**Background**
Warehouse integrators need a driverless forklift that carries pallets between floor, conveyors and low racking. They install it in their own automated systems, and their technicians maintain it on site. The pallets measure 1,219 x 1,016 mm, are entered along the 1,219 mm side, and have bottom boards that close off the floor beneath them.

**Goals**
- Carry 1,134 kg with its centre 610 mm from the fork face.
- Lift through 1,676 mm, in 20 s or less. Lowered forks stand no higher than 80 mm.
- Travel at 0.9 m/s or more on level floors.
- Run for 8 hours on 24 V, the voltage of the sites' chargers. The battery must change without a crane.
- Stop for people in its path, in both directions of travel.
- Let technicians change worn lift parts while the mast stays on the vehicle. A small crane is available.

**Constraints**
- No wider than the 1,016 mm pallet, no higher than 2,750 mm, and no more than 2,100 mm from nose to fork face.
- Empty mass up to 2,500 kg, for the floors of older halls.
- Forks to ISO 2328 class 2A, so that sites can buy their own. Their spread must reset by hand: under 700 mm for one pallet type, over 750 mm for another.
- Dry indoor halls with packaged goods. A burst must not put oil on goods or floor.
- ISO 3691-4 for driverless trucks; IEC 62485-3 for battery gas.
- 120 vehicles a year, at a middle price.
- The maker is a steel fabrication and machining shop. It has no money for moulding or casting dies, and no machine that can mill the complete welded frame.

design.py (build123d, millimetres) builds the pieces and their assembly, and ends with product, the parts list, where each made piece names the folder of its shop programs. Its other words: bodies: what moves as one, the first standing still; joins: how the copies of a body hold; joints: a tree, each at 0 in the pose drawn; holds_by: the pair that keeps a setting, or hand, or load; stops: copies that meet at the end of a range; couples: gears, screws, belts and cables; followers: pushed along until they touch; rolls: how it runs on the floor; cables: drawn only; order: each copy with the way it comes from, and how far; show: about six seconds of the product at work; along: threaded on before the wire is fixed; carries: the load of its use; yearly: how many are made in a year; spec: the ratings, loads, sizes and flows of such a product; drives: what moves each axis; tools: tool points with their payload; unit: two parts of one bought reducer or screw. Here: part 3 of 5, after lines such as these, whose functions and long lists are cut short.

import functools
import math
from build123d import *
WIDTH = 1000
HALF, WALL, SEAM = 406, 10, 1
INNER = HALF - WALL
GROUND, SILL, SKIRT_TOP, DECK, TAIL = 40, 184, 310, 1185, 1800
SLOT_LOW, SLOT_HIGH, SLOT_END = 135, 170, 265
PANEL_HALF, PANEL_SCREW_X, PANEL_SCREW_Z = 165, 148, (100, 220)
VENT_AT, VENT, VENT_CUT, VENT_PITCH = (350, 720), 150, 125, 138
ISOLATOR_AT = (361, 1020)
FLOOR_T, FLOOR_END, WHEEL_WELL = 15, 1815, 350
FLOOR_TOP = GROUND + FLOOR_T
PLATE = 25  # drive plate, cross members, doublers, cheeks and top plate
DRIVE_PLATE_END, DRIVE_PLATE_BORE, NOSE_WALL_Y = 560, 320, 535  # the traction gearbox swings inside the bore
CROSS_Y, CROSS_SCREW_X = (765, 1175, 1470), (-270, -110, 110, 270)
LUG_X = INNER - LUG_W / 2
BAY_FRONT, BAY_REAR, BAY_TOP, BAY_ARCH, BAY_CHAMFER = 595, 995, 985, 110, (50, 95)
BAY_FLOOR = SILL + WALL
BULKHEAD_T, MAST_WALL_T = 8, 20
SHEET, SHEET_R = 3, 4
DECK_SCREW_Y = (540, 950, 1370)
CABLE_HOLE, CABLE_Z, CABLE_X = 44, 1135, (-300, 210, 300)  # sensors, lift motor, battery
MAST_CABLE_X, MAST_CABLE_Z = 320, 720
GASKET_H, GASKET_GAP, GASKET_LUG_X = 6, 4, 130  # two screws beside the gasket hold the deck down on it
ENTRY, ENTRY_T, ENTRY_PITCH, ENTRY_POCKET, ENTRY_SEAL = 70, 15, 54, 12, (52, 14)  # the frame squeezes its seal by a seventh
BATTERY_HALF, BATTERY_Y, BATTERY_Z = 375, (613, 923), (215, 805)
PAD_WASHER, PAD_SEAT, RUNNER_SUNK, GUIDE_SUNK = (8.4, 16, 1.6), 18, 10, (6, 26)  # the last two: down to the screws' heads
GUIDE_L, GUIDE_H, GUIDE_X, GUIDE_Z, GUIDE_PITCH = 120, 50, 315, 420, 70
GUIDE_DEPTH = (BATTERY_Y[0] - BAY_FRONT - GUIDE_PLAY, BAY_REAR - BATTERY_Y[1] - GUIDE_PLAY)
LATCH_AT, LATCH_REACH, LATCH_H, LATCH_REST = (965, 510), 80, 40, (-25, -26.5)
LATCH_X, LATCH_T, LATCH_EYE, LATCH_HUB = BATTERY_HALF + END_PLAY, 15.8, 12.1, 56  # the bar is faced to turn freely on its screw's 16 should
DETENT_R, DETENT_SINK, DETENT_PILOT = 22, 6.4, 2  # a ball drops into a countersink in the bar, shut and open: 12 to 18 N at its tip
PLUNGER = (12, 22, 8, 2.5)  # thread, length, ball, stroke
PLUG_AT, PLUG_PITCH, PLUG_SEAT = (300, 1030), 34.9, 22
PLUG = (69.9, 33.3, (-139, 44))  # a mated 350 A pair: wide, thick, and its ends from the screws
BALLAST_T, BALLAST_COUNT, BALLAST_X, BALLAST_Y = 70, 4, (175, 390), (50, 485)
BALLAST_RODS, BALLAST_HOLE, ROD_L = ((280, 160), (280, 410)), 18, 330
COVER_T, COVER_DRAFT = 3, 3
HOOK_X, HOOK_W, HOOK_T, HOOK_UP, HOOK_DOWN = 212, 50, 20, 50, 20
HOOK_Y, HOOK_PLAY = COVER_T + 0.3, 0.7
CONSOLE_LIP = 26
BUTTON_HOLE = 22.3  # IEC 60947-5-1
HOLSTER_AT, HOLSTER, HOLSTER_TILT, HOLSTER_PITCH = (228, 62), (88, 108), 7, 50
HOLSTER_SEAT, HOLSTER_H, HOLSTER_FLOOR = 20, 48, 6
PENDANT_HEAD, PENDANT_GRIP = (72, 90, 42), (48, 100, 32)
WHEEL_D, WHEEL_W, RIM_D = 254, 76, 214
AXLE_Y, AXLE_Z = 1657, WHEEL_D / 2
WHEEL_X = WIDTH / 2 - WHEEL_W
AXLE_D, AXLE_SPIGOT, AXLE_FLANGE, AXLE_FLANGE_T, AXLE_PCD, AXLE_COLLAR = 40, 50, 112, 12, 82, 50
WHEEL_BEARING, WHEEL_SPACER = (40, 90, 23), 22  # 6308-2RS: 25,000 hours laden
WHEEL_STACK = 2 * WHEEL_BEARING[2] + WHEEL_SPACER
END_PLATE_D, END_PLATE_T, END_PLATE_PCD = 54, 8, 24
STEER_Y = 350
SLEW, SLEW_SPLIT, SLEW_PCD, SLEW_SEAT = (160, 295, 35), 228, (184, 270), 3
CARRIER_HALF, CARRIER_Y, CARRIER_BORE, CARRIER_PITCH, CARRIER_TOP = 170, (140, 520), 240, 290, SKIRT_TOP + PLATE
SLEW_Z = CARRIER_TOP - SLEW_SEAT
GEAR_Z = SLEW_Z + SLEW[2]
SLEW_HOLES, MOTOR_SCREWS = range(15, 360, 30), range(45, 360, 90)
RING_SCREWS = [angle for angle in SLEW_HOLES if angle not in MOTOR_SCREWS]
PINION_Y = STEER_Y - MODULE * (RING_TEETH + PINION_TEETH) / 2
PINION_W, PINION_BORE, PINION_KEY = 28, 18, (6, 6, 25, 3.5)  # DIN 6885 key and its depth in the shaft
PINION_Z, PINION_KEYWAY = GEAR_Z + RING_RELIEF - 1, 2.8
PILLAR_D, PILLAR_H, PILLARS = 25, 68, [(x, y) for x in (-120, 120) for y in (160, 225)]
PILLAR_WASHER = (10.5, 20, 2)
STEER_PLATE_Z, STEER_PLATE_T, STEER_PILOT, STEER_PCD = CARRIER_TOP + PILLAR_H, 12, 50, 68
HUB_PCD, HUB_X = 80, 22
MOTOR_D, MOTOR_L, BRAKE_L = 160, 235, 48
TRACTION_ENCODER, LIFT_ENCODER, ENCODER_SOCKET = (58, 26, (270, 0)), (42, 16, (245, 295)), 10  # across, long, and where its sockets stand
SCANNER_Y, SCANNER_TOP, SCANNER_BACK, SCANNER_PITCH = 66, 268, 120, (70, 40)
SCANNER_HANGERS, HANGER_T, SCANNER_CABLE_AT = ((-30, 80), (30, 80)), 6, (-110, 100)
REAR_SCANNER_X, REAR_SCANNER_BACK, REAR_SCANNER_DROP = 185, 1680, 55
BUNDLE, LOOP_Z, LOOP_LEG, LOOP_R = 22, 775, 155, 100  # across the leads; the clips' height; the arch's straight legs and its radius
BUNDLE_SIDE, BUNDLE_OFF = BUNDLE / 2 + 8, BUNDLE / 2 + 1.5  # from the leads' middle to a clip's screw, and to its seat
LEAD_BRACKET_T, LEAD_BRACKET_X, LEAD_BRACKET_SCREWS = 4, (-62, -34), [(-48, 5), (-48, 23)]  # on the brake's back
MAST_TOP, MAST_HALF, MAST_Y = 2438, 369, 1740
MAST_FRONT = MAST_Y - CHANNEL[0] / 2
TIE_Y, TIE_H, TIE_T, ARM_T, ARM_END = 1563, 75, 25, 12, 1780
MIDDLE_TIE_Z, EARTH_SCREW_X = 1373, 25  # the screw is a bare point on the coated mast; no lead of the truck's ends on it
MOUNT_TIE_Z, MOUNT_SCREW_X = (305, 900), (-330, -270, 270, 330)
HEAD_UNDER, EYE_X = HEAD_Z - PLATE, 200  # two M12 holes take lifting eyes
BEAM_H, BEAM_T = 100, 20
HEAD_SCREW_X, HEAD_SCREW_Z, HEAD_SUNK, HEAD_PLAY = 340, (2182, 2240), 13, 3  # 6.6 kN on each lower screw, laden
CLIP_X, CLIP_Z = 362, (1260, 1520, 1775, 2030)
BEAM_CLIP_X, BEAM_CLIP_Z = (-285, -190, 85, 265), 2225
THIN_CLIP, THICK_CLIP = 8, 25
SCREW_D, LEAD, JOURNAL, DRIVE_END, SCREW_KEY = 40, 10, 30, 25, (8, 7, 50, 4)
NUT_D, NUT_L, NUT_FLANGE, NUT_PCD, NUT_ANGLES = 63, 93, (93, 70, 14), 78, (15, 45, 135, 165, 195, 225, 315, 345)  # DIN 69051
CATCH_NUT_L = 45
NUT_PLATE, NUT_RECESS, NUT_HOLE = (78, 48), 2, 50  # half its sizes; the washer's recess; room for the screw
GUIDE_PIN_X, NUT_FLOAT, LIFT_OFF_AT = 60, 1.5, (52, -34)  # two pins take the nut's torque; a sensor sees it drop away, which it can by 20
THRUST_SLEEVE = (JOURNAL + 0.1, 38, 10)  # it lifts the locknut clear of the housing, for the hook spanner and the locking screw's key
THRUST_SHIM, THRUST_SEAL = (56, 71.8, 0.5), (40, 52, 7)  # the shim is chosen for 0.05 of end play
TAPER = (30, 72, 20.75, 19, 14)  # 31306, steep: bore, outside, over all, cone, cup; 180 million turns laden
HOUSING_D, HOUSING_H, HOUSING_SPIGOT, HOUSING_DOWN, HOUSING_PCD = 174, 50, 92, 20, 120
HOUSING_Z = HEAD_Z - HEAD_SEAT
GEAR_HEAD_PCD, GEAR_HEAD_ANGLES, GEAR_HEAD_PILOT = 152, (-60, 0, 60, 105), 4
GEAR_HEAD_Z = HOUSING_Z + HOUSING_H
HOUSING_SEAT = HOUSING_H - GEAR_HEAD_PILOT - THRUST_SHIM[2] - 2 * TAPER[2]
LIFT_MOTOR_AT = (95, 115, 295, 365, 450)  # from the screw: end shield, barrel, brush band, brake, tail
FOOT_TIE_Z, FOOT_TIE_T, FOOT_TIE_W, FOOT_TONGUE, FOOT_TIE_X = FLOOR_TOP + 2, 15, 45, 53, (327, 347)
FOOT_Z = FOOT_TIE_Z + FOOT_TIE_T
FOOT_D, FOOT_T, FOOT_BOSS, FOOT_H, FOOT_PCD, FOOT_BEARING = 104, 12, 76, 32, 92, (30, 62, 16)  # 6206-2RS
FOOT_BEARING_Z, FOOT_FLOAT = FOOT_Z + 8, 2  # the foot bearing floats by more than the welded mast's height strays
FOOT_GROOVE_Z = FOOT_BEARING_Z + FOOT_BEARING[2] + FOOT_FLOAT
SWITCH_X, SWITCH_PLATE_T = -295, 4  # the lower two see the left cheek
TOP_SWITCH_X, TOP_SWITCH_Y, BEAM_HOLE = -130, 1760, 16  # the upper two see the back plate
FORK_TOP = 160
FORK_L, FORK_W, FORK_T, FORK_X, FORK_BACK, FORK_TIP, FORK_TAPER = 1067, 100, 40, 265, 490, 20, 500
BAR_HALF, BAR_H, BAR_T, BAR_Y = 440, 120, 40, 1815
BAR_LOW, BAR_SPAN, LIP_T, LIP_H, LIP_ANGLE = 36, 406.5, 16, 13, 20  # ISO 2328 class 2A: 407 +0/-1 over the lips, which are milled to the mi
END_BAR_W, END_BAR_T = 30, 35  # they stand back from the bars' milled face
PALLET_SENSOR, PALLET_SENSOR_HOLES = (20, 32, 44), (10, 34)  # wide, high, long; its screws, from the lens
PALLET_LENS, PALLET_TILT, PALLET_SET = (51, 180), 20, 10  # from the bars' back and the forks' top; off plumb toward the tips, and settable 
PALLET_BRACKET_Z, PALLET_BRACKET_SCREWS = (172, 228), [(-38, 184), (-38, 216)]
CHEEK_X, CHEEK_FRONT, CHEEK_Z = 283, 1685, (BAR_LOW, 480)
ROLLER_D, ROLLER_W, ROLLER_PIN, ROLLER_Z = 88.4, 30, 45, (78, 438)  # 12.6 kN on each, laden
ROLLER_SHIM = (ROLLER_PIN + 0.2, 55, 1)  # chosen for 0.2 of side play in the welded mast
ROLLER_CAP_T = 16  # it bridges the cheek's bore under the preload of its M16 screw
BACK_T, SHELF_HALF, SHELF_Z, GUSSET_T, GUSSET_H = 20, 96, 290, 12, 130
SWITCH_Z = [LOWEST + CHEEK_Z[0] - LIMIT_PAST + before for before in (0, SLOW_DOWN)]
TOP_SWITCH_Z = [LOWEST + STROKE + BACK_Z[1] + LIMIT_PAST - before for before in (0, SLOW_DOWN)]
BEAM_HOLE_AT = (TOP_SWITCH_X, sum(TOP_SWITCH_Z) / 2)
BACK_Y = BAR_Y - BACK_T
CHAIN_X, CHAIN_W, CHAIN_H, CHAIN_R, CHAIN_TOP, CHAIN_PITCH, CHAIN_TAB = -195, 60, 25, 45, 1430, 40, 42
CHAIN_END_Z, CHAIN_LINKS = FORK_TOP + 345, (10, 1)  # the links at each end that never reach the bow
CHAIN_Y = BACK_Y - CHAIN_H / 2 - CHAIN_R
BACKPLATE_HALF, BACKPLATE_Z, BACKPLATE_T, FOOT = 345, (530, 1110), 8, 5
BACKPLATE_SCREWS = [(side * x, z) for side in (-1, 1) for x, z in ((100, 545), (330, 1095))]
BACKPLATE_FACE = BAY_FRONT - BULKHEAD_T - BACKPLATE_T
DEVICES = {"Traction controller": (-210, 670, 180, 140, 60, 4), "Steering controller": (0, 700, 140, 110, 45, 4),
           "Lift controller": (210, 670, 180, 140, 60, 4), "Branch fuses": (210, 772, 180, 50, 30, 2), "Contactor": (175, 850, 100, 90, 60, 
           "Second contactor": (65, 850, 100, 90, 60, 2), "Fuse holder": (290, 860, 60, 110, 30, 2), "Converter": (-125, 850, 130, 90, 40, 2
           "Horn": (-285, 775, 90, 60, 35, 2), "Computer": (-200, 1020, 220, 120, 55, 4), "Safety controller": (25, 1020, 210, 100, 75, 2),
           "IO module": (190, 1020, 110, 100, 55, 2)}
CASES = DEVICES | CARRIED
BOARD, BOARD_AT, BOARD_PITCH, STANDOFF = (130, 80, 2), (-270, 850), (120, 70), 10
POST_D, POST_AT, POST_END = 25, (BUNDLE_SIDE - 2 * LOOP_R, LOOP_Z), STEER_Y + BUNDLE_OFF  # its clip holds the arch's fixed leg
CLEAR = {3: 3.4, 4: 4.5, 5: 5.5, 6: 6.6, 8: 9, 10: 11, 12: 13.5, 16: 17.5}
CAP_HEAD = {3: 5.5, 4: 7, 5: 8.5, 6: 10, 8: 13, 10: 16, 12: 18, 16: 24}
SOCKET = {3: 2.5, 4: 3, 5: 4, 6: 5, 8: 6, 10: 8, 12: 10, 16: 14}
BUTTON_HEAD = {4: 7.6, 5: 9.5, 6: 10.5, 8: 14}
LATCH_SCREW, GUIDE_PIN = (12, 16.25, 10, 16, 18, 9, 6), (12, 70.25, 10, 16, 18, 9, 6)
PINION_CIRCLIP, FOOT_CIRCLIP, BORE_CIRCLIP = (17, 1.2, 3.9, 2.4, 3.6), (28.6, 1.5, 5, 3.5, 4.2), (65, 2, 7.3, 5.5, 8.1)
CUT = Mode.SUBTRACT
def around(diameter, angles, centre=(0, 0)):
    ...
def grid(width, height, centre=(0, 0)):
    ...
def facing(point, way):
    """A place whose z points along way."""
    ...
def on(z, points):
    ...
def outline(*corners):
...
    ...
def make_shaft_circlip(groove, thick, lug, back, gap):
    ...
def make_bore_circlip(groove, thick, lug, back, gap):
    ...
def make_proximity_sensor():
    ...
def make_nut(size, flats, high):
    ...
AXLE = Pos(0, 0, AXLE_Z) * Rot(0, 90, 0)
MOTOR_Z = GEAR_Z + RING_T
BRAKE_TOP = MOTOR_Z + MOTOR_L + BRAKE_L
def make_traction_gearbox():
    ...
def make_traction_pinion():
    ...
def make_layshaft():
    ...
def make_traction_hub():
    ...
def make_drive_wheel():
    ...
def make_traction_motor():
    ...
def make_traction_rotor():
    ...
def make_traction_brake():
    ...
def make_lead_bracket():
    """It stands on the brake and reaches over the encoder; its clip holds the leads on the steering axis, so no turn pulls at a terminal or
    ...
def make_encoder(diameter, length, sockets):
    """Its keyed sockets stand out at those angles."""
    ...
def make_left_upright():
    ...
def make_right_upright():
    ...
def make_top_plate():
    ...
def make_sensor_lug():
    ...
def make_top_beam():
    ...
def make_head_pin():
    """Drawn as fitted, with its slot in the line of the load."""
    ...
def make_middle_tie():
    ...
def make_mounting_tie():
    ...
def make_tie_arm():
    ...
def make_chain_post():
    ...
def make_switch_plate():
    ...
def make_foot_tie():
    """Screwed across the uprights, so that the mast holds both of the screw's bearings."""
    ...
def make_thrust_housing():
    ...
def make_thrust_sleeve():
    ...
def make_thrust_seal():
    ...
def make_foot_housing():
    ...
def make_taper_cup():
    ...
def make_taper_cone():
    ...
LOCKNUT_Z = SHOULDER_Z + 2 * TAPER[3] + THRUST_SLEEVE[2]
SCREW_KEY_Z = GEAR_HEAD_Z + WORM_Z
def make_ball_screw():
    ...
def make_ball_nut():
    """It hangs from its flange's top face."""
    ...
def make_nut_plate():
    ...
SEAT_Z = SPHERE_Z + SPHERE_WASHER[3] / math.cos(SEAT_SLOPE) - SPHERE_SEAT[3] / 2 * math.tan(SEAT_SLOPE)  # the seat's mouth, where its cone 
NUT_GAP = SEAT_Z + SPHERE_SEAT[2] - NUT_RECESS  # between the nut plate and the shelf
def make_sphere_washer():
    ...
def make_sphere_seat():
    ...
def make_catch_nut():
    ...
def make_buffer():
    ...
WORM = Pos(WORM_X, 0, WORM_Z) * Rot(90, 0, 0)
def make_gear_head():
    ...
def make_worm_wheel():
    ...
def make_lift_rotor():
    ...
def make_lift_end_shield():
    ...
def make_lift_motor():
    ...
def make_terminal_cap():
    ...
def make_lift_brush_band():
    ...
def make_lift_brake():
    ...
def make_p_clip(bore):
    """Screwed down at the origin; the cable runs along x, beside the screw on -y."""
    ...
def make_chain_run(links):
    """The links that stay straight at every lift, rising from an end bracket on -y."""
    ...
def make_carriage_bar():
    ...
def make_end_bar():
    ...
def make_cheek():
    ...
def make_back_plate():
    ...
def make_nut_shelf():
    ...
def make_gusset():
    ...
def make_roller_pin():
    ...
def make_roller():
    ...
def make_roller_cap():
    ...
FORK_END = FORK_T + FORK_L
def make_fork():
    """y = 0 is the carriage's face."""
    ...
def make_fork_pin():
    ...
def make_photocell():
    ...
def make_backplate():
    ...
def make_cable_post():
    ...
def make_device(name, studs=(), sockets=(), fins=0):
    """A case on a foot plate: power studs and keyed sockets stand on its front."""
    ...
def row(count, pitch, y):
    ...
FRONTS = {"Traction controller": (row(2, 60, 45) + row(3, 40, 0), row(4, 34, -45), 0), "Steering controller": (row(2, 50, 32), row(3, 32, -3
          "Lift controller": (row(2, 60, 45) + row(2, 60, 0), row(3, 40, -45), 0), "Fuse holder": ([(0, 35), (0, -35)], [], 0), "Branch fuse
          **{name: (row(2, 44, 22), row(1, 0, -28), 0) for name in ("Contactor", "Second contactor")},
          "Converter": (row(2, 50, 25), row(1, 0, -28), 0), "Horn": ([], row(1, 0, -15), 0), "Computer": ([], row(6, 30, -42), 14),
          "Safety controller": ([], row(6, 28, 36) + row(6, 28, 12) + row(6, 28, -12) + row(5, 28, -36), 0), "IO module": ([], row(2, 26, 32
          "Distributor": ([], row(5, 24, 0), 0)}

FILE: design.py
def make_pallet_sensor():
    """It looks down and toward the tips, and sees to 190 from its lens. The beam crosses the shanks' face 100 over the blades, and meets the deck of a pallet
    that is home 15 inside its edge with the forks run in, 33 with it lifted. The floor is 260 away at the least."""
    with BuildPart() as sensor:
        width, high, length = PALLET_SENSOR
        block(-width / 2, width / 2, -high / 2, high / 2, -length, 0, 3)
        drill(14, 1, [Pos()])
        rod(12, -length - 10, -length)  # keyed socket
        drill(4, 12, PALLET_SCREWS)
    return sensor.part


def make_pallet_bracket():
    """The sensor swings about its lower screw, and the upper one clamps it in a slot."""
    with BuildPart() as bracket:
        seat_x, (low, high) = -PALLET_SENSOR[0] / 2, PALLET_BRACKET_Z
        pivot, clamp = ((PALLET_EYE * at).position for at in PALLET_SCREWS)
        section = strip(SHEET, SHEET_R, (PALLET_BRACKET_SCREWS[0][0] - 12, BAR_Y), (seat_x, BAR_Y), (seat_x, BAR_Y + PALLET_LENS[0] + 10))
        extrude(Pos(0, 0, low) * section, high - low, dir=(0, 0, 1))
        drill(CLEAR[5], SHEET, [facing((x, BAR_Y + SHEET, z), (0, 1, 0)) for x, z in PALLET_BRACKET_SCREWS])
        with BuildSketch(lengthwise(seat_x) * Pos(pivot.Y, pivot.Z)) as holes:
            Circle(CLEAR[4] / 2)
            with Locations((clamp.Y - pivot.Y, clamp.Z - pivot.Z)):
                SlotCenterToCenter(2 * (clamp - pivot).length * math.sin(math.radians(PALLET_SET)), CLEAR[4], rotation=PALLET_TILT)
        extrude(holes.sketch, -SHEET, mode=CUT)
    return bracket.part


def make_interface_board():
    with BuildPart() as board:
        block(-BOARD[0] / 2, BOARD[0] / 2, -BOARD[1] / 2, BOARD[1] / 2, 0, BOARD[2])
        drill(3.2, BOARD[2], on(BOARD[2], grid(*BOARD_PITCH)))
    return board.part


def make_standoff():
    with BuildPart() as standoff:
        rod(6.49, 0, STANDOFF)
        chamfer(standoff.edges().filter_by(GeomType.CIRCLE), 0.44)
        with BuildSketch():
            RegularPolygon(5.5 / 2, 6, major_radius=False, rotation=30)
        extrude(amount=STANDOFF, mode=Mode.INTERSECT)
        drill(3, 6, on(STANDOFF, [(0, 0)]))
        rod(2.35, -0.75, 0)
        spin(*shank(3, 6), (1.5, -0.75), (0, -0.75))
    return standoff.part


def make_scanner_hanger():
    with BuildPart() as hanger:
        top, back = SKIRT_TOP - PLATE, SCANNER_BACK + HANGER_T
        section = strip(HANGER_T, 8, (back, SLOT_HIGH + 8), (back, top), (SCANNER_HANGERS[0][1] - 15, top))
        extrude(Plane.YZ * section, 50, both=True)
        drill(5, HANGER_T, on(top, SCANNER_HANGERS))
        drill(CLEAR[5], HANGER_T, [facing((x, back, z), (0, 1, 0)) for x, z in SCANNER_SCREWS])
    return hanger.part


def make_scanner_stand():
    with BuildPart() as stand:
        front, top = MAST_FRONT - FOOT_TIE_W, SCANNER_TOP - REAR_SCANNER_DROP - 20
        section = strip(HANGER_T, 8, (front, FOOT_Z), (REAR_SCANNER_BACK, FOOT_Z), (REAR_SCANNER_BACK, top))
        extrude(Plane.YZ * section, 50, both=True)
        drill(CLEAR[5], HANGER_T, on(FOOT_Z + HANGER_T, STAND_HOLES))
        drill(CLEAR[5], HANGER_T, [ON_STAND * facing((x, SCANNER_BACK + HANGER_T, z), (0, 1, 0)) for x, z in SCANNER_SCREWS])
    return stand.part


def make_scanner():
    with BuildPart() as scanner:
        extrude(Pos(0, 0, SLOT_HIGH + 8) * outline((-51, 14, 45), (51, 14, 45), (51, SCANNER_BACK, 5), (-51, SCANNER_BACK, 5)), SCANNER_TOP - SLOT_HIGH - 8)
        block(-16, 16, 14, 17, 190, 235, mode=CUT)  # display
        drill(5, 10, [facing((x, SCANNER_BACK, z), (0, 1, 0)) for x, z in SCANNER_SCREWS])
    return scanner.part


def make_scanner_hood():
    with BuildPart() as hood:
        spin((0, 116), (45, 116, 4), (46, 128), (36, SLOT_HIGH + 8), (0, SLOT_HIGH + 8), place=Pos(0, SCANNER_Y))
    return hood.part


def make_vent_grille():
    with BuildPart() as grille:
        half, inside = VENT / 2, VENT_CUT / 2 - 0.5
        block(-half, half, -half, half, 0, 8, 5)
        block(-inside, inside, -inside, inside, -WALL - 4, 0, 6)
        block(3 - inside, inside - 3, 3 - inside, inside - 3, -WALL - 4, 8, mode=CUT)
        with Locations((0, 0, 3)):
            with GridLocations(0, 12, 1, 10):
                Box(2 * inside - 4, 11, 2, rotation=(-40, 0, 0))
        counterbore(4, 4, 8, on(8, grid(VENT_PITCH, VENT_PITCH)))
    return grille.part


def make_filter_mat():
    with BuildPart() as mat:
        inside = VENT_CUT / 2 - 3.5
        block(-inside, inside, -inside, inside, -WALL - 3, -3)
    return mat.part


def make_fan():
    with BuildPart() as fan:
        back = -WALL - 4
        block(-60, 60, -60, 60, back - 38, back, 6)
        rod(114, back - 38, back, mode=CUT)
        rod(44, back - 38, back - 3)
        with Locations((0, 0, back - 36)):
            Box(116, 5, 4)
            Box(5, 116, 4)
        with Locations((0, 0, back - 17)):
            with PolarLocations(37, 7):
                Box(34, 30, 1.5, rotation=(40, 0, 0))
    return fan.part


def panel_device(*head, stem=18):
    """A head of (radius, z) on an M22 x 1.5 stem."""
    with BuildPart() as device:
        spin((0, -stem), (10.3, -stem), (11, 1 - stem), (11, 0), *head)
    return device.part


def make_stop_button():
    return panel_device((15, 0), (15, 11, 1), (11, 11), (11, 21), (20, 21, 1.5), (20, 39, 8), (0, 39))


def make_legend_disc():
    return sleeve(BUTTON_HOLE, 62, 1, 0.2)


def make_push_button():
    return panel_device((20, 0), (20, 11, 2), (16, 11), (16, 16, 3), (0, 16))


def make_key_switch():
    with BuildPart() as switch:
        add(panel_device((15, 0), (15, 14, 2), (9, 14), (9, 18), (0, 18)))
        extrude(Plane.XZ * outline((-4, 17), (4, 17), (4, 24), (12, 28, 3), (12, 46, 8), (-12, 46, 8), (-12, 28, 3), (-4, 24)), 1.2, both=True)
    return switch.part


def make_lamp_base():
    return panel_device((27, 0), (27, 10), (0, 10))


def make_lamp_lens():
    with BuildPart() as lens:
        spin((23, 10), (25, 10), (25, 36, 20), (0, 36), (0, 34), (23, 34, 18))
    return lens.part


def make_aerial():
    return panel_device((19, 0), (19, 6), (17, 8), (17, 48, 3), (0, 48))


def make_pendant_socket():
    return panel_device((16, 0), (16, 4), (12, 4), (12, 18), (15, 18), (15, 36), (12, 38), (12, 56, 3), (0, 56))


def make_contact_block():
    with BuildPart() as contacts:
        add(Pos(0, 0, -8) * make_nut(22, 28, 8))
        block(-15, 15, -15, 15, -20, -8, 3)
        block(-10, 10, -19, 19, -44, -20, 1)
        drill(22, 17, [Pos()])
    return contacts.part


def make_isolator_knob():
    with BuildPart() as knob:
        add(panel_device((33, 0), (33, 8, 3), (26, 10), (0, 10), stem=25))
        block(-30, 30, -7, 7, 8, 26, 5)
    return knob.part


def make_isolator():
    with BuildPart() as switch:
        block(-35, 35, -35, 35, -45, 0, 8)
        rod(12, -62, -45, on(0, row(2, 36, 0)))
        drill(22, 17, [Pos()])
    return switch.part


def make_pendant():
    with BuildPart() as pendant:
        (width, length, high), grip = PENDANT_HEAD, PENDANT_GRIP
        block(-width / 2, width / 2, -length / 2, length / 2, 0, high, 8)
        fillet(pendant.edges().group_by(Axis.Z)[-1], 5)
        extrude(crosswise(0) * oblong(-grip[0] / 2, grip[0] / 2, 0, grip[2], 9), length / 2 + grip[1], dir=(0, -1, 0))
        rod(16, 0, 18, [facing((0, -length / 2 - grip[1], grip[2] / 2), (0, -1, 0))])
    return pendant.part


def make_pendant_keypad():
    with BuildPart() as keys:
        high = PENDANT_HEAD[2]
        block(-28, 28, -36, 36, high, high + 1, 5)
        rod(16, 1, 5, on(high, [(x, y) for x in (-14, 14) for y in (-23, 0, 23)]))
    return keys.part


LOCK_GRIP = 0.5  # a gasket fills this gap on each side of the curved cover; it is left undrawn
CAM_DEPTH = max(-(LOCKS[0].inverse() * on_slope(0, 0) * Pos(0, s, -CONSOLE_LIP)).position.Z for s in (0, SHEET))


def make_cover_lock():
    with BuildPart() as lock:
        spin((0, -CAM_DEPTH), (7, -CAM_DEPTH), (7, -16), (9.5, -16), (9.5, LOCK_GRIP), (14, LOCK_GRIP), (14, 3), (11, 6), (0, 6))
        block(-4, 4, -1.2, 1.2, 2, 6, mode=CUT)
    return lock.part


def make_lock_cam():
    with BuildPart() as cam:
        block(-9.5, 9.5, -9.5, 60, -CAM_DEPTH - 4, -CAM_DEPTH, 8)
    return cam.part


def make_battery():
    with BuildPart() as case:
        (y0, y1), (z0, z1) = BATTERY_Y, BATTERY_Z
        block(-BATTERY_HALF, BATTERY_HALF, y0, y1, z0, z1, 8)
        block(5 - BATTERY_HALF, BATTERY_HALF - 5, y0 + 5, y1 - 5, z0 + 6, z1, mode=CUT)
        with BuildSketch(Plane.YZ):  # lifting eyes
            with Locations(((y0 + y1) / 2, z1 - 32)):
                SlotOverall(95, 32)
        extrude(amount=BATTERY_HALF, both=True, mode=CUT)
    return case.part


CELL_TOP = BATTERY_Z[1] - 45
CELLS = [((k - 2.5) * (BATTERY_HALF - 5) / 3, sum(BATTERY_Y) / 2 + way * 75) for k in range(6) for way in (-1, 1)]

# the twelve cells' posts in series, to and fro across the case from the minus terminal to the plus terminal
CELL_POSTS = [post for k, pair in enumerate(zip(CELLS[::2], CELLS[1::2])) for post in [(x, y + way * 48) for x, y in pair for way in (-1, 1)][::(-1) ** k]]


def make_battery_cells():
    with BuildPart() as cells:
        block(5 - BATTERY_HALF, BATTERY_HALF - 5, BATTERY_Y[0] + 5, BATTERY_Y[1] - 5, BATTERY_Z[0] + 6, CELL_TOP)
        rod(34, 0, 22, on(CELL_TOP, CELLS))  # vent plugs
        rod(22, 0, 26, on(CELL_TOP, CELL_POSTS))
        with BuildSketch(Plane.XY.offset(CELL_TOP + 14)):  # links from cell to cell
            for start, end in zip(CELL_POSTS[1::2], CELL_POSTS[2::2]):
                SlotCenterPoint((Vector(start) + Vector(end)) / 2, end, 18)
        extrude(amount=8)
    return cells.part


def make_battery_plug():
    """The upper half is screwed to the bulkhead and the battery's half pulls out downward; the pair is one piece here"""
    with BuildPart() as plug:
        width, thick, (low, top) = PLUG
        block(-width / 2, width / 2, low, top, 0, thick, 4)
        block(-width / 2, width / 2, top - 109, top - 107, thick - 3, thick, mode=CUT)
        counterbore(6, thick - PLUG_SEAT, thick, on(thick, row(2, PLUG_PITCH, 0)))
    return plug.part


# ================================================================ fasteners
def shank(size, length):
    lead = min(0.12 * size, 0.6)
    return [(0, -length), (size / 2 - lead, -length), (size / 2, lead - length)]


@functools.cache
def make_cap_screw(size, length):
    with BuildPart() as screw:
        r = CAP_HEAD[size] / 2
        spin(*shank(size, length), (size / 2, 0), (r, 0), (r, 0.9 * size), (r - 0.09 * size, size), (0, size))
        hexagon(SOCKET[size], 0.45 * size, size, CUT)
    return screw.part


@functools.cache
def make_button_screw(size, length):
    with BuildPart() as screw:
        r, high = BUTTON_HEAD[size] / 2, 0.55 * size
        spin(*shank(size, length), (size / 2, 0), (r, 0), (r, 0.55 * high, 0.38 * high), (0.42 * r, high), (0, high))
        hexagon(0.62 * size, 0.35 * high, high, CUT)
    return screw.part


@functools.cache
def make_countersunk_screw(size, length):
    with BuildPart() as screw:
        spin(*shank(size, length), (size / 2, -0.62 * size), (1.12 * size, 0), (0, 0))
        hexagon(0.62 * size, -0.44 * size, 0, CUT)
    return screw.part


def make_shoulder_screw(d, length, size, tip, head, high, socket):
    with BuildPart() as screw:
        spin(*shank(size, length + tip), (size / 2, -length), (d / 2, -length), (d / 2, 0), (head / 2, 0), (head / 2, 0.9 * high), (head / 2 - 0.1 * high, high), (0, high))
        hexagon(socket, 0.45 * high, high, CUT)
    return screw.part


def make_insert_nut():
    with BuildPart() as nut:
        add(make_nut(5, 8, 4.7))
        spin((2.5, 4.7), (3.75, 4.7), (3.2, 6.2), (2.5, 6.2))
    return nut.part


def make_tie_rod(length):
    with BuildPart() as stud:
        spin(*shank(16, length), (8, 0), (0, 0))
    return stud.part


def make_washer(bore, outside, thick):
    with BuildPart() as washer:
        spin((bore / 2, 0), (outside / 2, 0), (outside / 2, thick), (bore / 2, thick))
    return washer.part


# ================================================================ where things stand
STEER = Pos(0, STEER_Y)
STEERING_DRIVE = Pos(0, PINION_Y, STEER_PLATE_Z + STEER_PLATE_T)
MAST = Pos(0, MAST_Y)
GEAR_HEAD = Pos(0, MAST_Y, GEAR_HEAD_Z)
LIFT_MOTOR = GEAR_HEAD * WORM
CARRIAGE = Pos(0, 0, FORK_TOP)
SHELF = Pos(0, MAST_Y, FORK_TOP + SHELF_Z)
NUT = SHELF * Pos(0, 0, -NUT_GAP - PLATE)
SPHERE = NUT * Pos(0, 0, PLATE - NUT_RECESS)
CARRIAGE_FACE = CARRIAGE * crosswise(BAR_Y) * Rot(0, 180, 0)
FORKS = [Pos(side * FORK_X, BAR_Y + BAR_T, FORK_TOP) for side in SIDES]
ROLLERS = [outward(side, CHEEK_X + PLATE, MAST_Y, FORK_TOP + z) for side in SIDES for z in ROLLER_Z]
AXLES = [outward(side, HALF, AXLE_Y, AXLE_Z) for side in SIDES]
LOAD_WHEELS = [outward(side, WHEEL_X, AXLE_Y, AXLE_Z) for side in SIDES]
WHEEL_BEARINGS = [wheel * Pos(0, 0, z) for wheel in LOAD_WHEELS for z in (0, WHEEL_STACK - WHEEL_BEARING[2])]
TAPERS = [MAST * Pos(0, 0, HOUSING_Z + HOUSING_SEAT), MAST * Pos(0, 0, HOUSING_Z + HOUSING_SEAT + 2 * TAPER[2]) * FLIP]
VENTS = [outward(side, HALF, *VENT_AT) for side in SIDES]
LATCH = lengthwise(LATCH_X) * Pos(*LATCH_AT)
LATCH_LIFT = (LATCH_SCREW[1] - LATCH_T) / 2
DETENT = LATCH * Pos(-DETENT_R, 0)
BALL_Z = LATCH_LIFT + DETENT_SINK / 2 - PLUNGER[2] / math.sqrt(2)  # its centre, seated in the countersink
BALL_IN = PLUNGER[3] - PLUNGER[2] / 2 - BALL_Z
HOLSTER_PLACE = on_slope(*HOLSTER_AT)
PENDANT = HOLSTER_PLACE * HOLSTER_BED * Pos(0, 0, 0.1)  # on the ridges of the printed bed
BACKPLATE = crosswise(BACKPLATE_FACE)
BAY_FRONT_FACE, BAY_REAR_FACE = crosswise(BAY_FRONT) * Rot(0, 180, 0), crosswise(BAY_REAR)
PAD_SCREWS = [on(BATTERY_Z[0] - RUNNER_SUNK, RUNNER_SCREWS),
              *[[face * at for at in on(depth - sunk, GUIDE_SCREWS)] for face, depth, sunk in zip((BAY_FRONT_FACE, BAY_REAR_FACE), GUIDE_DEPTH, GUIDE_SUNK)]]
ENTRIES = [BAY_FRONT_FACE * Pos(-x, CABLE_Z) for x in CABLE_X]
BUSHES = [BAY_REAR_FACE * Pos(x, CABLE_Z) for x in CABLE_X[:2]]
MAST_BUSHES = [crosswise(TIE_Y - MAST_WALL_T) * Pos(side * MAST_CABLE_X, MAST_CABLE_Z) for side in SIDES]
LEFT_CLIPS = [crosswise(MAST_FRONT) * Pos(-CLIP_X, z) * Rot(0, 0, 90) for z in CLIP_Z] + [crosswise(MAST_FRONT - BEAM_T) * Pos(x, BEAM_CLIP_Z) for x in BEAM_CLIP_X[:2]]
RIGHT_CLIPS = [crosswise(MAST_FRONT) * Pos(CLIP_X, z) * Rot(0, 0, -90) for z in CLIP_Z] + [crosswise(MAST_FRONT - BEAM_T) * Pos(x, BEAM_CLIP_Z) for x in BEAM_CLIP_X[2:]]
SCANNERS = [Pos(), *[stand * ON_STAND for stand in STANDS]]
LOOP_CLIPS = [STEER * Pos(x, 0, LOOP_Z) * Rot(0, 0, turn) * crosswise(BUNDLE_OFF) * Pos(BUNDLE_SIDE) * Rot(0, 0, -90) for x, turn in ((-2 * LOOP_R, 0), (0, 180))]
SENSING_GAP = 2.5  # set on the sensor's thread, of the 3.2 that it is sure to reach
# each sensor's face, and how far behind it its lock nut bears
SENSORS = [*[(Pos(x, y, MOTOR_Z + SENSING_GAP), STEER_PLATE_Z + STEER_PLATE_T - MOTOR_Z - SENSING_GAP) for x, y in STEER_SENSORS],
           *[(crosswise(CHEEK_FRONT - SENSING_GAP) * Pos(SWITCH_X, z), CHEEK_FRONT - SENSING_GAP - MAST_FRONT + SWITCH_PLATE_T) for z in SWITCH_Z],
           *[(crosswise(BACK_Y - SENSING_GAP) * Pos(TOP_SWITCH_X, z), BACK_Y - SENSING_GAP - TOP_SWITCH_Y + WALL) for z in TOP_SWITCH_Z],
           (SHELF * Pos(*LIFT_OFF_AT, SENSING_GAP - NUT_GAP), NUT_GAP - SENSING_GAP + PLATE)]
SENSOR_NUT = (12, 17, 4)
BACK_NUTS = [face * Pos(0, 0, behind - thick) * FLIP for (face, behind), thick in zip(SENSORS[2:6], (SWITCH_PLATE_T, SWITCH_PLATE_T, WALL, WALL))]
CONSOLE_FITTINGS = STOP_BUTTONS + SWITCHES
BALLAST_TOP = SKIRT_TOP + BALLAST_COUNT * BALLAST_T
ROD_AT = [(side * x, y) for side in SIDES for x, y in BALLAST_RODS]


def under(place, depth, side):
    return place * Pos(0, 0, -depth) * Rot(0, 0, 90 - 90 * side)


def lug_places(screws):
    return [under(place, SHEET + WALL, 1 if place.position.X > 0 else -1) for place in screws]


def copies(places, piece):
    return [place * piece for place in places]


def case_place(name):
    return (BACKPLATE if name in DEVICES else CARRIAGE_FACE) * Pos(*CASES[name][:2])


def device(name):
    return case_place(name) * make_device(name, *FRONTS[name])


if __name__ == "__main__":
    tread, guide_x = make_tread(), [Pos(side * GUIDE_X, GUIDE_Z) for side in SIDES]
    assembly = Compound(children=[
        make_floor_plate().moved(Pos(0, 0, GROUND)),  # Floor plate-1
        make_left_chassis_side(),  # Left chassis side-1
        make_right_chassis_side(),  # Right chassis side-1
        Pos(0, 0, SKIRT_TOP - PLATE) * make_drive_plate(),  # Drive plate-1
        crosswise(NOSE_WALL_Y + FLOOR_T) * make_nose_wall(),  # Nose wall-1
        *copies([crosswise(y + PLATE / 2) for y in CROSS_Y], make_cross_member()),  # Cross member
        *copies([outward(side, INNER, AXLE_Y, AXLE_Z) for side in SIDES], make_axle_doubler()),  # Axle doubler
        *copies([Pos(-WIDTH / 2), Pos(HALF)], make_fender()),  # Fender
        *copies([under(crosswise(WALL) * Pos(side * PANEL_SCREW_X, z), WALL, side) for side in SIDES for z in PANEL_SCREW_Z], make_panel_tab()),  # Panel tab
        *copies(lug_places(CONSOLE_SCREWS[::2]), make_lug()),  # Console lug
        crosswise(WALL) * make_upper_scanner_panel(),  # Upper scanner panel-1
        crosswise(WALL) * make_lower_scanner_panel(),  # Lower scanner panel-1
        *copies([crosswise(0) * Pos(side * PANEL_SCREW_X, z) for side in SIDES for z in PANEL_SCREW_Z], make_button_screw(8, 20)),  # Panel screw
        *copies([Pos(0, 0, SKIRT_TOP + (k + (side < 0)) * BALLAST_T) * Rot(0, 90 - 90 * side, 0) for side in SIDES for k in range(BALLAST_COUNT)], make_nose_ballast()),  # Nose ballast
        *copies(on(SKIRT_TOP - PLATE + ROD_L, ROD_AT), make_tie_rod(ROD_L)),  # Ballast rod
        *copies(on(BALLAST_TOP, ROD_AT), make_washer(17, 30, 3)),  # Ballast washer
        *copies(on(BALLAST_TOP + 3, ROD_AT), make_nut(16, 24, 14.8)),  # Ballast nut

        Pos(0, 0, SILL) * make_body_floor(),  # Body floor-1
        *copies([lengthwise(-HALF), lengthwise(INNER)], make_side_panel()),  # Side panel
        crosswise(BAY_FRONT) * make_front_bulkhead(),  # Front bulkhead-1
        crosswise(BAY_REAR + BULKHEAD_T) * make_rear_bulkhead(),  # Rear bulkhead-1
        crosswise(TIE_Y) * make_mast_wall(),  # Mast wall-1
        *copies(lug_places([Pos(side * LUG_X, y, DECK) for side in SIDES for y in DECK_SCREW_Y[1:]]) + [at * Pos(0, 0, -SHEET - WALL) * Rot(0, 0, -90) for at in GASKET_SCREWS], make_lug()),  # Deck lug
        *copies([Pos(side * LUG_X, DECK_SCREW_Y[0], DECK - SHEET - WALL * (side > 0)) * Rot(0, 90 - 90 * side, 0) for side in SIDES], make_bridge_lug()),  # Bridge lug
        LATCH * make_latch_block(),  # Latch block-1
        *copies(on(BAY_FLOOR, [(x, y) for y in CROSS_Y for x in CROSS_SCREW_X]), make_cap_screw(12, 30)),  # Body screw
        *copies(ENTRIES, make_entry_frame()),  # Entry frame
        ENTRIES[0] * make_entry_seal(SENSOR_LEADS),  # Sensor lead seal-1
        ENTRIES[1] * make_entry_seal(MOTOR_LEADS, MOTOR_FAN_OUT),  # Motor lead seal-1
        ENTRIES[2] * make_entry_seal(BATTERY_LEADS),  # Battery lead seal-1
        *copies([entry * at for entry in ENTRIES for at in on(ENTRY_T, grid(ENTRY_PITCH, ENTRY_PITCH))], make_cap_screw(5, 20)),  # Entry screw
        Pos(0, BAY_FRONT, DECK - SHEET - GASKET_GAP) * make_deck_gasket(),  # Deck gasket-1
        *copies(BUSHES, make_cable_bush(CABLE_HOLE, BULKHEAD_T)),  # Bulkhead bush
        *copies(MAST_BUSHES, make_cable_bush(CABLE_HOLE, MAST_WALL_T)),  # Mast wall bush
        Pos(*SCANNER_CABLE_AT, SKIRT_TOP) * make_cable_bush(CABLE_HOLE, PLATE),  # Drive plate bush-1
        make_deck(),  # Deck-1
        *copies(DECK_SCREWS, make_button_screw(6, 12)),  # Deck screw

        *copies(on(BAY_FLOOR, RUNNERS), make_runner()),  # Runner
        *copies(PAD_SCREWS[0], make_cap_screw(8, 20)),  # Runner screw
        *copies([BAY_FRONT_FACE * at for at in guide_x], make_front_guide()),  # Front guide
        *copies(PAD_SCREWS[1], make_button_screw(8, 16)),  # Front guide screw
        *copies([BAY_REAR_FACE * at for at in guide_x], make_rear_guide()),  # Rear guide
        *copies(PAD_SCREWS[2], make_cap_screw(8, 50)),  # Rear guide screw
        *copies([at * Pos(0, 0, -PAD_WASHER[2]) for places in PAD_SCREWS for at in places], make_washer(*PAD_WASHER)),  # Pad washer
        make_battery_stop(),  # Battery stop-1
        *copies(on(BAY_FLOOR + BULKHEAD_T, STOP_SCREWS), make_cap_screw(8, 16)),  # Stop screw
        make_battery(),  # Battery-1
        make_battery_cells(),  # Battery cells-1
        LATCH * Pos(0, 0, LATCH_LIFT) * make_latch_bar(),  # Latch bar-1
        DETENT * make_plunger_body(),  # Plunger body-1
        DETENT * Pos(0, 0, -BALL_IN) * make_plunger_ball(),  # Plunger ball-1
        LATCH * Pos(0, 0, LATCH_SCREW[1]) * make_shoulder_screw(*LATCH_SCREW),  # Latch screw-1
        LATCH * Pos(*LATCH_REST) * make_cap_screw(8, 16),  # Latch rest-1
        BAY_REAR_FACE * Pos(*PLUG_AT) * make_battery_plug(),  # Battery plug-1
        *copies([BAY_REAR_FACE * Pos(x, z, PLUG_SEAT) for x, z in PLUG_SCREWS], make_cap_screw(6, 30)),  # Plug screw

        *copies(AXLES, make_stub_axle()),  # Stub axle
        *copies([axle * Pos(x, y, AXLE_FLANGE_T) for axle in AXLES for x, y in AXLE_SCREWS], make_countersunk_screw(10, 45)),  # Axle screw
        *copies(LOAD_WHEELS, make_load_wheel()),  # Load wheel
        *copies(LOAD_WHEELS, tread),  # Load tread
        *copies(WHEEL_BEARINGS, bearing_ring(WHEEL_BEARING, inner=True)),  # Wheel bearing inner ring
        *copies(WHEEL_BEARINGS, bearing_ring(WHEEL_BEARING, inner=False)),  # Wheel bearing outer ring
        *copies([wheel * Pos(0, 0, WHEEL_BEARING[2]) for wheel in LOAD_WHEELS], make_wheel_spacer()),  # Wheel spacer
        *copies([wheel * Pos(0, 0, WHEEL_STACK) for wheel in LOAD_WHEELS], make_end_plate()),  # End plate
        *copies([wheel * at for wheel in LOAD_WHEELS for at in on(WHEEL_STACK + END_PLATE_T, END_PLATE_SCREWS)], make_countersunk_screw(8, 25)),  # End plate screw

        Pos(0, 0, SKIRT_TOP) * make_drive_carrier(),  # Drive carrier-1
        *copies(on(CARRIER_TOP, CARRIER_SCREWS), make_cap_screw(16, 45)),  # Carrier screw
        STEER * Pos(0, 0, SLEW_Z) * make_slewing_outer_ring(),  # Slewing outer ring-1
        STEER * Pos(0, 0, SLEW_Z) * make_slewing_inner_ring(),  # Slewing inner ring-1
        *copies([STEER * at for at in on(GEAR_Z - 11, SLEW_SCREWS)], make_cap_screw(10, 45)),  # Slewing screw
        STEER * Pos(0, 0, GEAR_Z) * make_ring_gear(),  # Ring gear-1
        *copies([STEER * at for at in on(MOTOR_Z - 11, around(SLEW_PCD[0], RING_SCREWS))], make_cap_screw(10, 70)),  # Ring gear screw
        *copies([STEER * at for at in on(MOTOR_Z, STEER_STOPS)], make_cap_screw(10, 16)),  # Steering stop
        STEER * make_traction_gearbox(),  # Traction gearbox-1
        STEER * make_traction_pinion(),  # Traction pinion-1
        STEER * make_layshaft(),  # Traction layshaft-1
        STEER * AXLE * make_traction_hub(),  # Traction hub-1
        STEER * AXLE * make_drive_wheel(),  # Drive wheel-1
        STEER * AXLE * Pos(0, 0, -WHEEL_W / 2) * tread,  # Drive tread-1
        *copies([STEER * AXLE * at * FLIP for at in on(HUB_X - 16, HUB_SCREWS)], make_cap_screw(12, 35)),  # Wheel screw
        STEER * Pos(0, 0, MOTOR_Z) * make_traction_motor(),  # Traction motor-1
        STEER * Pos(0, 0, MOTOR_Z) * make_traction_rotor(),  # Traction rotor-1
        STEER * Pos(0, 0, MOTOR_Z + MOTOR_L) * make_traction_brake(),  # Traction brake-1
        STEER * Pos(0, 0, BRAKE_TOP) * make_encoder(*TRACTION_ENCODER),  # Traction encoder-1
        STEER * Pos(0, 0, BRAKE_TOP) * make_lead_bracket(),  # Lead bracket-1
        *copies([STEER * at for at in on(BRAKE_TOP + LEAD_BRACKET_T, LEAD_BRACKET_SCREWS)], make_cap_screw(5, 12)),  # Lead bracket screw
        *copies(LOOP_CLIPS, make_p_clip(BUNDLE)),  # Loop clip
        *copies([STEER * at for at in on(MOTOR_Z + 12, around(SLEW_PCD[0], MOTOR_SCREWS))], make_cap_screw(10, 25)),  # Motor screw
        *copies(on(CARRIER_TOP, PILLARS), make_pillar()),  # Pillar
        Pos(0, 0, STEER_PLATE_Z) * make_steering_plate(),  # Steering plate-1
        *copies(on(STEER_PLATE_Z + STEER_PLATE_T, PILLARS), make_washer(*PILLAR_WASHER)),  # Pillar washer
        *copies(on(STEER_PLATE_Z + STEER_PLATE_T + PILLAR_WASHER[2], PILLARS), make_cap_screw(10, 100)),  # Pillar screw
        STEERING_DRIVE * make_steering_gearbox(),  # Steering gearbox-1
        STEERING_DRIVE * make_steering_output(),  # Steering shaft-1
        STEERING_DRIVE * make_steering_motor(),  # Steering motor-1
        STEERING_DRIVE * make_steering_rotor(),  # Steering rotor-1
        *copies([STEERING_DRIVE * at * FLIP for at in on(-STEER_PLATE_T, STEER_SCREWS)], make_countersunk_screw(6, 25)),  # Steering screw
        Pos(0, PINION_Y, PINION_Z) * make_pinion(),  # Pinion-1
        Pos(0, PINION_Y) * key_place(PINION_KEY, PINION_BORE, PINION_Z + PINION_W / 2) * make_key(*PINION_KEY),  # Pinion key-1
        Pos(0, PINION_Y, PINION_Z - 1.25) * make_shaft_circlip(*PINION_CIRCLIP),  # Pinion circlip-1
        *copies([face for face, _ in SENSORS], make_proximity_sensor()),  # Proximity sensor
        *copies([face * Pos(0, 0, behind) for face, behind in SENSORS] + BACK_NUTS, make_nut(*SENSOR_NUT)),  # Sensor nut

        make_left_upright(),  # Left upright-1
        make_right_upright(),  # Right upright-1
        Pos(0, 0, HEAD_UNDER) * make_top_plate(),  # Top plate-1
        crosswise(MAST_FRONT) * make_top_beam(),  # Top beam-1
        *copies([crosswise(MAST_FRONT - BEAM_T + HEAD_SUNK) * Pos(*at) for at in HEAD_SCREWS], make_cap_screw(12, 25)),  # Head screw
        *copies([crosswise(MAST_FRONT - BEAM_T) * Pos(*at) for at in HEAD_PINS], make_head_pin()),  # Head pin
        crosswise(TOP_SWITCH_Y) * Pos(TOP_SWITCH_X) * make_sensor_lug(),  # Sensor lug-1
        crosswise(MAST_FRONT - BEAM_T) * Pos(*BEAM_HOLE_AT) * make_cable_bush(BEAM_HOLE, BEAM_T),  # Beam bush-1
        crosswise(TIE_Y + TIE_T) * Pos(0, MIDDLE_TIE_Z) * make_middle_tie(),  # Middle tie-1
        crosswise(TIE_Y) * Pos(EARTH_SCREW_X, MIDDLE_TIE_Z) * make_button_screw(6, 12),  # Earth screw-1
        *copies([crosswise(TIE_Y + TIE_T) * Pos(0, z) for z in MOUNT_TIE_Z], make_mounting_tie()),  # Mounting tie
        *copies([lengthwise(x) * Pos(0, z) for z in (*MOUNT_TIE_Z, MIDDLE_TIE_Z) for x in (-MAST_HALF - ARM_T, MAST_HALF)], make_tie_arm()),  # Tie arm
        Pos(0, 0, MOUNT_TIE_Z[1]) * make_chain_post(),  # Chain post-1
        *copies([crosswise(TIE_Y - MAST_WALL_T) * Pos(x, z) for z in MOUNT_TIE_Z for x in MOUNT_SCREW_X], make_cap_screw(16, 45)),  # Mast screw
        crosswise(MAST_FRONT) * make_switch_plate(),  # Switch plate-1
        *copies([crosswise(MAST_FRONT - SWITCH_PLATE_T) * Pos(-CLIP_X, z) for z in SWITCH_Z], make_cap_screw(5, 12)),  # Switch plate screw
        *copies(LEFT_CLIPS, make_p_clip(THIN_CLIP)),  # Thin clip
        *copies(RIGHT_CLIPS, make_p_clip(THICK_CLIP)),  # Thick clip
        *copies([clip * Pos(0, 0, 2) for clip in (*LEFT_CLIPS, *RIGHT_CLIPS, *LOOP_CLIPS)], make_button_screw(5, 10)),  # Clip screw
        *copies(on(FLOOR_TOP, BUFFERS) + [at * FLIP for at in on(HEAD_UNDER, BUFFERS)], make_buffer()),  # Buffer
        MAST * Pos(0, 0, HOUSING_Z) * make_thrust_housing(),  # Thrust housing-1
        *copies([MAST * at for at in on(GEAR_HEAD_Z - 23, HOUSING_SCREWS)], make_cap_screw(10, 45)),  # Housing screw
        *copies(TAPERS, make_taper_cup()),  # Taper cup
        *copies(TAPERS, make_taper_cone()),  # Taper cone
        MAST * Pos(0, 0, LOCKNUT_Z - THRUST_SLEEVE[2]) * make_thrust_sleeve(),  # Thrust sleeve-1
        GEAR_HEAD * Pos(0, 0, -GEAR_HEAD_PILOT - THRUST_SHIM[2]) * make_washer(*THRUST_SHIM),  # Thrust shim-1
        MAST * Pos(0, 0, HOUSING_Z - HOUSING_DOWN) * make_thrust_seal(),  # Thrust seal-1
        MAST * make_ball_screw(),  # Ball screw-1
        MAST * Pos(0, 0, LOCKNUT_Z) * make_locknut(),  # Screw locknut-1
        MAST * key_place(SCREW_KEY, DRIVE_END, SCREW_KEY_Z) * make_key(*SCREW_KEY),  # Screw key-1
        Pos(0, 0, FOOT_TIE_Z) * make_foot_tie(),  # Foot tie-1
        *copies([crosswise(MAST_FRONT - FOOT_TIE_W) * Pos(*at) for at in FOOT_TIE_SCREWS], make_cap_screw(6, 60)),  # Foot tie screw
        MAST * Pos(0, 0, FOOT_Z) * make_foot_housing(),  # Foot housing-1
        *copies([MAST * at for at in on(FOOT_Z + FOOT_T, FOOT_SCREWS)], make_cap_screw(6, 25)),  # Foot screw
        MAST * Pos(0, 0, FOOT_BEARING_Z) * bearing_ring(FOOT_BEARING, inner=True),  # Foot bearing inner ring-1
        MAST * Pos(0, 0, FOOT_BEARING_Z) * bearing_ring(FOOT_BEARING, inner=False),  # Foot bearing outer ring-1
        MAST * Pos(0, 0, FOOT_BEARING_Z - 1.55) * make_shaft_circlip(*FOOT_CIRCLIP),  # Foot circlip-1
        MAST * Pos(0, 0, FOOT_GROOVE_Z + 0.05) * make_bore_circlip(*BORE_CIRCLIP),  # Bore circlip-1
        GEAR_HEAD * make_gear_head(),  # Gear head-1
        GEAR_HEAD * make_worm_wheel(),  # Worm wheel-1
        LIFT_MOTOR * make_lift_rotor(),  # Lift rotor-1
        LIFT_MOTOR * make_lift_end_shield(),  # Lift end shield-1
        LIFT_MOTOR * make_lift_motor(),  # Lift motor-1

        LIFT_MOTOR * make_terminal_cap(),  # Terminal cap-1
        LIFT_MOTOR * make_lift_brush_band(),  # Lift brush band-1
        LIFT_MOTOR * make_lift_brake(),  # Lift brake-1
        LIFT_MOTOR * Pos(0, 0, LIFT_MOTOR_AT[4]) * make_encoder(*LIFT_ENCODER),  # Lift encoder-1
        *copies([GEAR_HEAD * at for at in on(10, around(GEAR_HEAD_PCD, GEAR_HEAD_ANGLES))], make_cap_screw(8, 25)),  # Gear head screw
        Pos(CHAIN_X, CHAIN_Y - CHAIN_R, MOUNT_TIE_Z[1]) * make_chain_run(CHAIN_LINKS[0]),  # Energy chain-1
        Pos(CHAIN_X, CHAIN_Y + CHAIN_R, CHAIN_END_Z) * Rot(0, 0, 180) * make_chain_run(CHAIN_LINKS[1]),  # Chain end-1
        *copies([facing((x, CHAIN_Y + way * (CHAIN_R + CHAIN_H / 2 - 4), z), (0, -way, 0)) for way, z in ((-1, MOUNT_TIE_Z[1]), (1, CHAIN_END_Z)) for x in CHAIN_SCREW_X], make_cap_screw(6, 16)),  # Chain screw

        *copies([CARRIAGE * Pos(0, BAR_Y, BAR_LOW) * Rot(0, 180, 0), CARRIAGE * Pos(0, BAR_Y, BAR_LOW + BAR_SPAN)], make_carriage_bar()),  # Carriage bar
        *copies([CARRIAGE * Pos(side * (BAR_HALF - END_BAR_W / 2), BAR_Y) for side in SIDES], make_end_bar()),  # End bar
        CARRIAGE * crosswise(BAR_Y) * make_back_plate(),  # Back plate-1
        *copies([CARRIAGE * lengthwise(side * CHEEK_X) * Pos(MAST_Y, sum(CHEEK_Z) / 2) * Rot(90 - 90 * side, 0, 0) for side in SIDES], make_cheek()),  # Cheek
        SHELF * make_nut_shelf(),  # Nut shelf-1
        *copies([lengthwise(x) * Pos(BACK_Y, FORK_TOP + SHELF_Z + PLATE) for x in (8 - SHELF_HALF, SHELF_HALF - 8 - GUSSET_T)], make_gusset()),  # Gusset
        NUT * make_nut_plate(),  # Nut plate-1
        SPHERE * make_sphere_washer(),  # Sphere washer-1
        SPHERE * Pos(0, 0, SEAT_Z) * make_sphere_seat(),  # Sphere seat-1
        *copies([NUT * at for at in on(PLATE + GUIDE_PIN[1], GUIDE_PINS)], make_shoulder_screw(*GUIDE_PIN)),  # Guide pin
        NUT * make_ball_nut(),  # Ball nut-1
        NUT * Pos(0, 0, -NUT_L - CATCH_NUT_L) * make_catch_nut(),  # Catch nut-1
        *copies([NUT * at * FLIP for at in on(-NUT_FLANGE[2], NUT_SCREWS)], make_cap_screw(8, 25)),  # Nut screw
        *copies(ROLLERS, make_washer(*ROLLER_SHIM)),  # Roller shim
        *copies(ROLLERS, make_roller_pin()),  # Roller pin
        *copies(ROLLERS, make_roller()),  # Roller
        *copies([at * Pos(0, 0, -PLATE - ROLLER_CAP_T) for at in ROLLERS], make_roller_cap()),  # Roller cap
        *copies([at * Pos(0, 0, -PLATE - ROLLER_CAP_T) * FLIP for at in ROLLERS], make_cap_screw(16, 45)),  # Roller screw
        *copies(FORKS, make_fork()),  # Fork
        *copies([fork * Pos(0, -LIP_T / 2 - 2, FORK_BACK - 10) for fork in FORKS], make_fork_pin()),  # Fork pin
        *copies([fork * Pos(0, FORK_END) for fork in FORKS], make_photocell()),  # Photocell
        *copies([fork * Pos(way * 9, FORK_END - 35) for fork in FORKS for way in (-1, 1)], make_countersunk_screw(3, 12)),  # Photocell screw
        *copies([CARRIAGE * Pos(0, BAR_Y) * at for at in on(BAR_LOW + BAR_SPAN - LIP_H, FORK_STOPS)], make_cap_screw(10, 20)),  # Fork stop
        device("Distributor"),  # Distributor-1
        CARRIAGE * make_pallet_bracket(),  # Pallet bracket-1
        CARRIAGE * PALLET_EYE * make_pallet_sensor(),  # Pallet sensor-1
        *copies([CARRIAGE * PALLET_EYE * at * Pos(0, 0, SHEET) for at in PALLET_SCREWS], make_cap_screw(4, 12)),  # Pallet sensor screw
        *copies([CARRIAGE_FACE * at for at in on(FOOT, CARRIED_SCREWS) + on(SHEET, [(-x, z) for x, z in PALLET_BRACKET_SCREWS])], make_cap_screw(5, 16)),  # Carriage device screw

        crosswise(BAY_FRONT - BULKHEAD_T) * make_backplate(),  # Backplate-1
        *copies([BACKPLATE * Pos(*at) for at in BACKPLATE_SCREWS], make_cap_screw(8, 16)),  # Backplate screw
        device("Traction controller"),  # Traction controller-1
        device("Steering controller"),  # Steering controller-1
        device("Lift controller"),  # Lift controller-1
        device("Branch fuses"),  # Branch fuses-1
        *copies([case_place("Contactor"), case_place("Second contactor")], make_device("Contactor", *FRONTS["Contactor"])),  # Contactor
        device("Fuse holder"),  # Fuse holder-1
        device("Converter"),  # Converter-1
        device("Horn"),  # Horn-1
        device("Computer"),  # Computer-1
        device("Safety controller"),  # Safety controller-1
        device("IO module"),  # IO module-1
        *copies([BACKPLATE * at for at in on(FOOT, DEVICE_SCREWS)], make_cap_screw(5, 12)),  # Device screw
        *copies([BACKPLATE * at for at in on(0, grid(*BOARD_PITCH, BOARD_AT))], make_standoff()),  # Standoff
        BACKPLATE * Pos(*BOARD_AT, STANDOFF) * make_interface_board(),  # Interface board-1
        *copies([BACKPLATE * at for at in on(STANDOFF + BOARD[2], grid(*BOARD_PITCH, BOARD_AT))], make_cap_screw(3, 6)),  # Board screw
        BACKPLATE * Pos(*POST_AT) * make_cable_post(),  # Cable post-1
        BACKPLATE * Pos(*POST_AT, -BACKPLATE_T) * FLIP * make_countersunk_screw(8, 20),  # Post screw-1
        make_scanner_hanger(),  # Scanner hanger-1
        *copies(STANDS, make_scanner_stand()),  # Scanner stand
        *copies(SCANNERS, make_scanner()),  # Scanner
        *copies(SCANNERS, make_scanner_hood()),  # Scanner hood
        *copies([scanner * facing((x, SCANNER_BACK + HANGER_T, z), (0, 1, 0)) for scanner in SCANNERS for x, z in SCANNER_SCREWS], make_cap_screw(5, 12)),  # Scanner screw
        *copies(on(FOOT_Z + HANGER_T, STAND_SCREWS), make_cap_screw(5, 16)),  # Stand screw
        *copies(on(SKIRT_TOP, SCANNER_HANGERS), make_cap_screw(5, 30)),  # Hanger screw
        VENTS[1] * make_vent_grille(),  # Vent grille-1
        VENTS[1] * make_filter_mat(),  # Vent mat-1
        VENTS[0] * make_vent_grille(),  # Fan grille-1
        VENTS[0] * make_filter_mat(),  # Fan mat-1
        VENTS[0] * make_fan(),  # Fan-1
        *copies([vent * at for vent in VENTS for at in on(4, grid(VENT_PITCH, VENT_PITCH))], make_cap_screw(4, 12)),  # Vent screw
        outward(1, HALF, *ISOLATOR_AT) * make_isolator_knob(),  # Isolator knob-1
        outward(1, INNER, *ISOLATOR_AT) * make_isolator(),  # Isolator-1

        make_nose_cover(),  # Nose cover-1
        *copies([Pos(side * HOOK_X, HOOK_Y, SKIRT_TOP) for side in SIDES], make_cover_hook()),  # Cover hook
        *copies(LOCKS, make_cover_lock()),  # Cover lock
        *copies([lock * Pos(0, 0, -COVER_T - LOCK_GRIP - 4) for lock in LOCKS], make_nut(19, 24, 4)),  # Lock nut
        *copies(LOCKS, make_lock_cam()),  # Lock cam
        make_console(),  # Console-1
        *copies(CONSOLE_SCREWS, make_button_screw(6, 12)),  # Console screw
        *copies(STOP_BUTTONS, make_legend_disc()),  # Legend disc
        *copies([at * Pos(0, 0, 1) for at in STOP_BUTTONS], make_stop_button()),  # Stop button
        SWITCHES[0] * make_key_switch(),  # Key switch-1
        SWITCHES[1] * make_push_button(),  # Reset button-1
        SWITCHES[2] * make_push_button(),  # Halt button-1
        *copies([at * Pos(0, 0, -SHEET) for at in CONSOLE_FITTINGS], make_contact_block()),  # Contact block
        *copies(LAMPS, make_lamp_base()),  # Lamp
        *copies(LAMPS, make_lamp_lens()),  # Lamp lens
        *copies(AERIALS, make_aerial()),  # Aerial
        PENDANT_SOCKET * make_pendant_socket(),  # Pendant socket-1
        *copies([at * Pos(0, 0, -SHEET - 3.5) for at in (*LAMPS, *AERIALS, PENDANT_SOCKET)], make_nut(22, 27, 3.5)),  # Panel nut
        HOLSTER_PLACE * make_holster(),  # Holster-1
        *copies([HOLSTER_PLACE * at for at in on(HOLSTER_FLOOR, HOLSTER_SCREWS)], make_cap_screw(5, 16)),  # Holster screw
        *copies([HOLSTER_PLACE * at * FLIP for at in on(-SHEET, HOLSTER_SCREWS)], make_insert_nut()),  # Holster nut
        PENDANT * make_pendant(),  # Pendant-1
        PENDANT * make_pendant_keypad(),  # Pendant keypad-1
    ])


# ================================================================ cables
def xyz(place, x=0, y=0, z=0):
    return tuple((place * Pos(x, y, z)).position)


def cable(d, colour, *points, radius=None):
    """A run through corner points, (x, y, z) on the frame or (x, y, z, body), bent round each at that radius or at five diameters, where there is room."""
    at, body = [Vector(*p[:3]) for p in points], [p[3] if len(p) > 3 else "frame" for p in points]
    ways = [(b - a).normalized() for a, b in zip(at, at[1:])]
    need = [0] + [(radius or 5 * d) * math.tan(math.radians(a.get_angle(b)) / 2) for a, b in zip(ways, ways[1:])] + [0]
    room = [min(1, ((b - a).length - 1) / (p + q)) if p + q else 1 for a, b, p, q in zip(at, at[1:], need, need[1:])]
    through = [(body[0], at[0], ways[0])]
    for k in range(1, len(at) - 1):
        reach = need[k] * min(room[k - 1], room[k])
        through += [(body[k], at[k] - ways[k - 1] * reach, ways[k - 1]), (body[k], at[k] + ways[k] * reach, ways[k])] if reach > 1 else [(body[k], at[k], ways[k])]
    through.append((body[-1], at[-1], ways[-1]))
    return {"d": d, "finish": f"{colour} rubber", "through": [[b, [round(v, 2) for v in p], [round(v, 4) for v in w]] for b, p, w in through]}


LOOM_Y = 470  # the signal loom lies in front of the backplate's devices, the power leads in front of it
POWER_Y = 445


def stud(name, k, y=POWER_Y):
    """A terminal and the corner in front of it."""
    x, z = (a + b for a, b in zip(DEVICES[name], FRONTS[name][0][k]))
    return [(x, BACKPLATE_FACE - DEVICES[name][4] - 14, z), (x, y, z)]
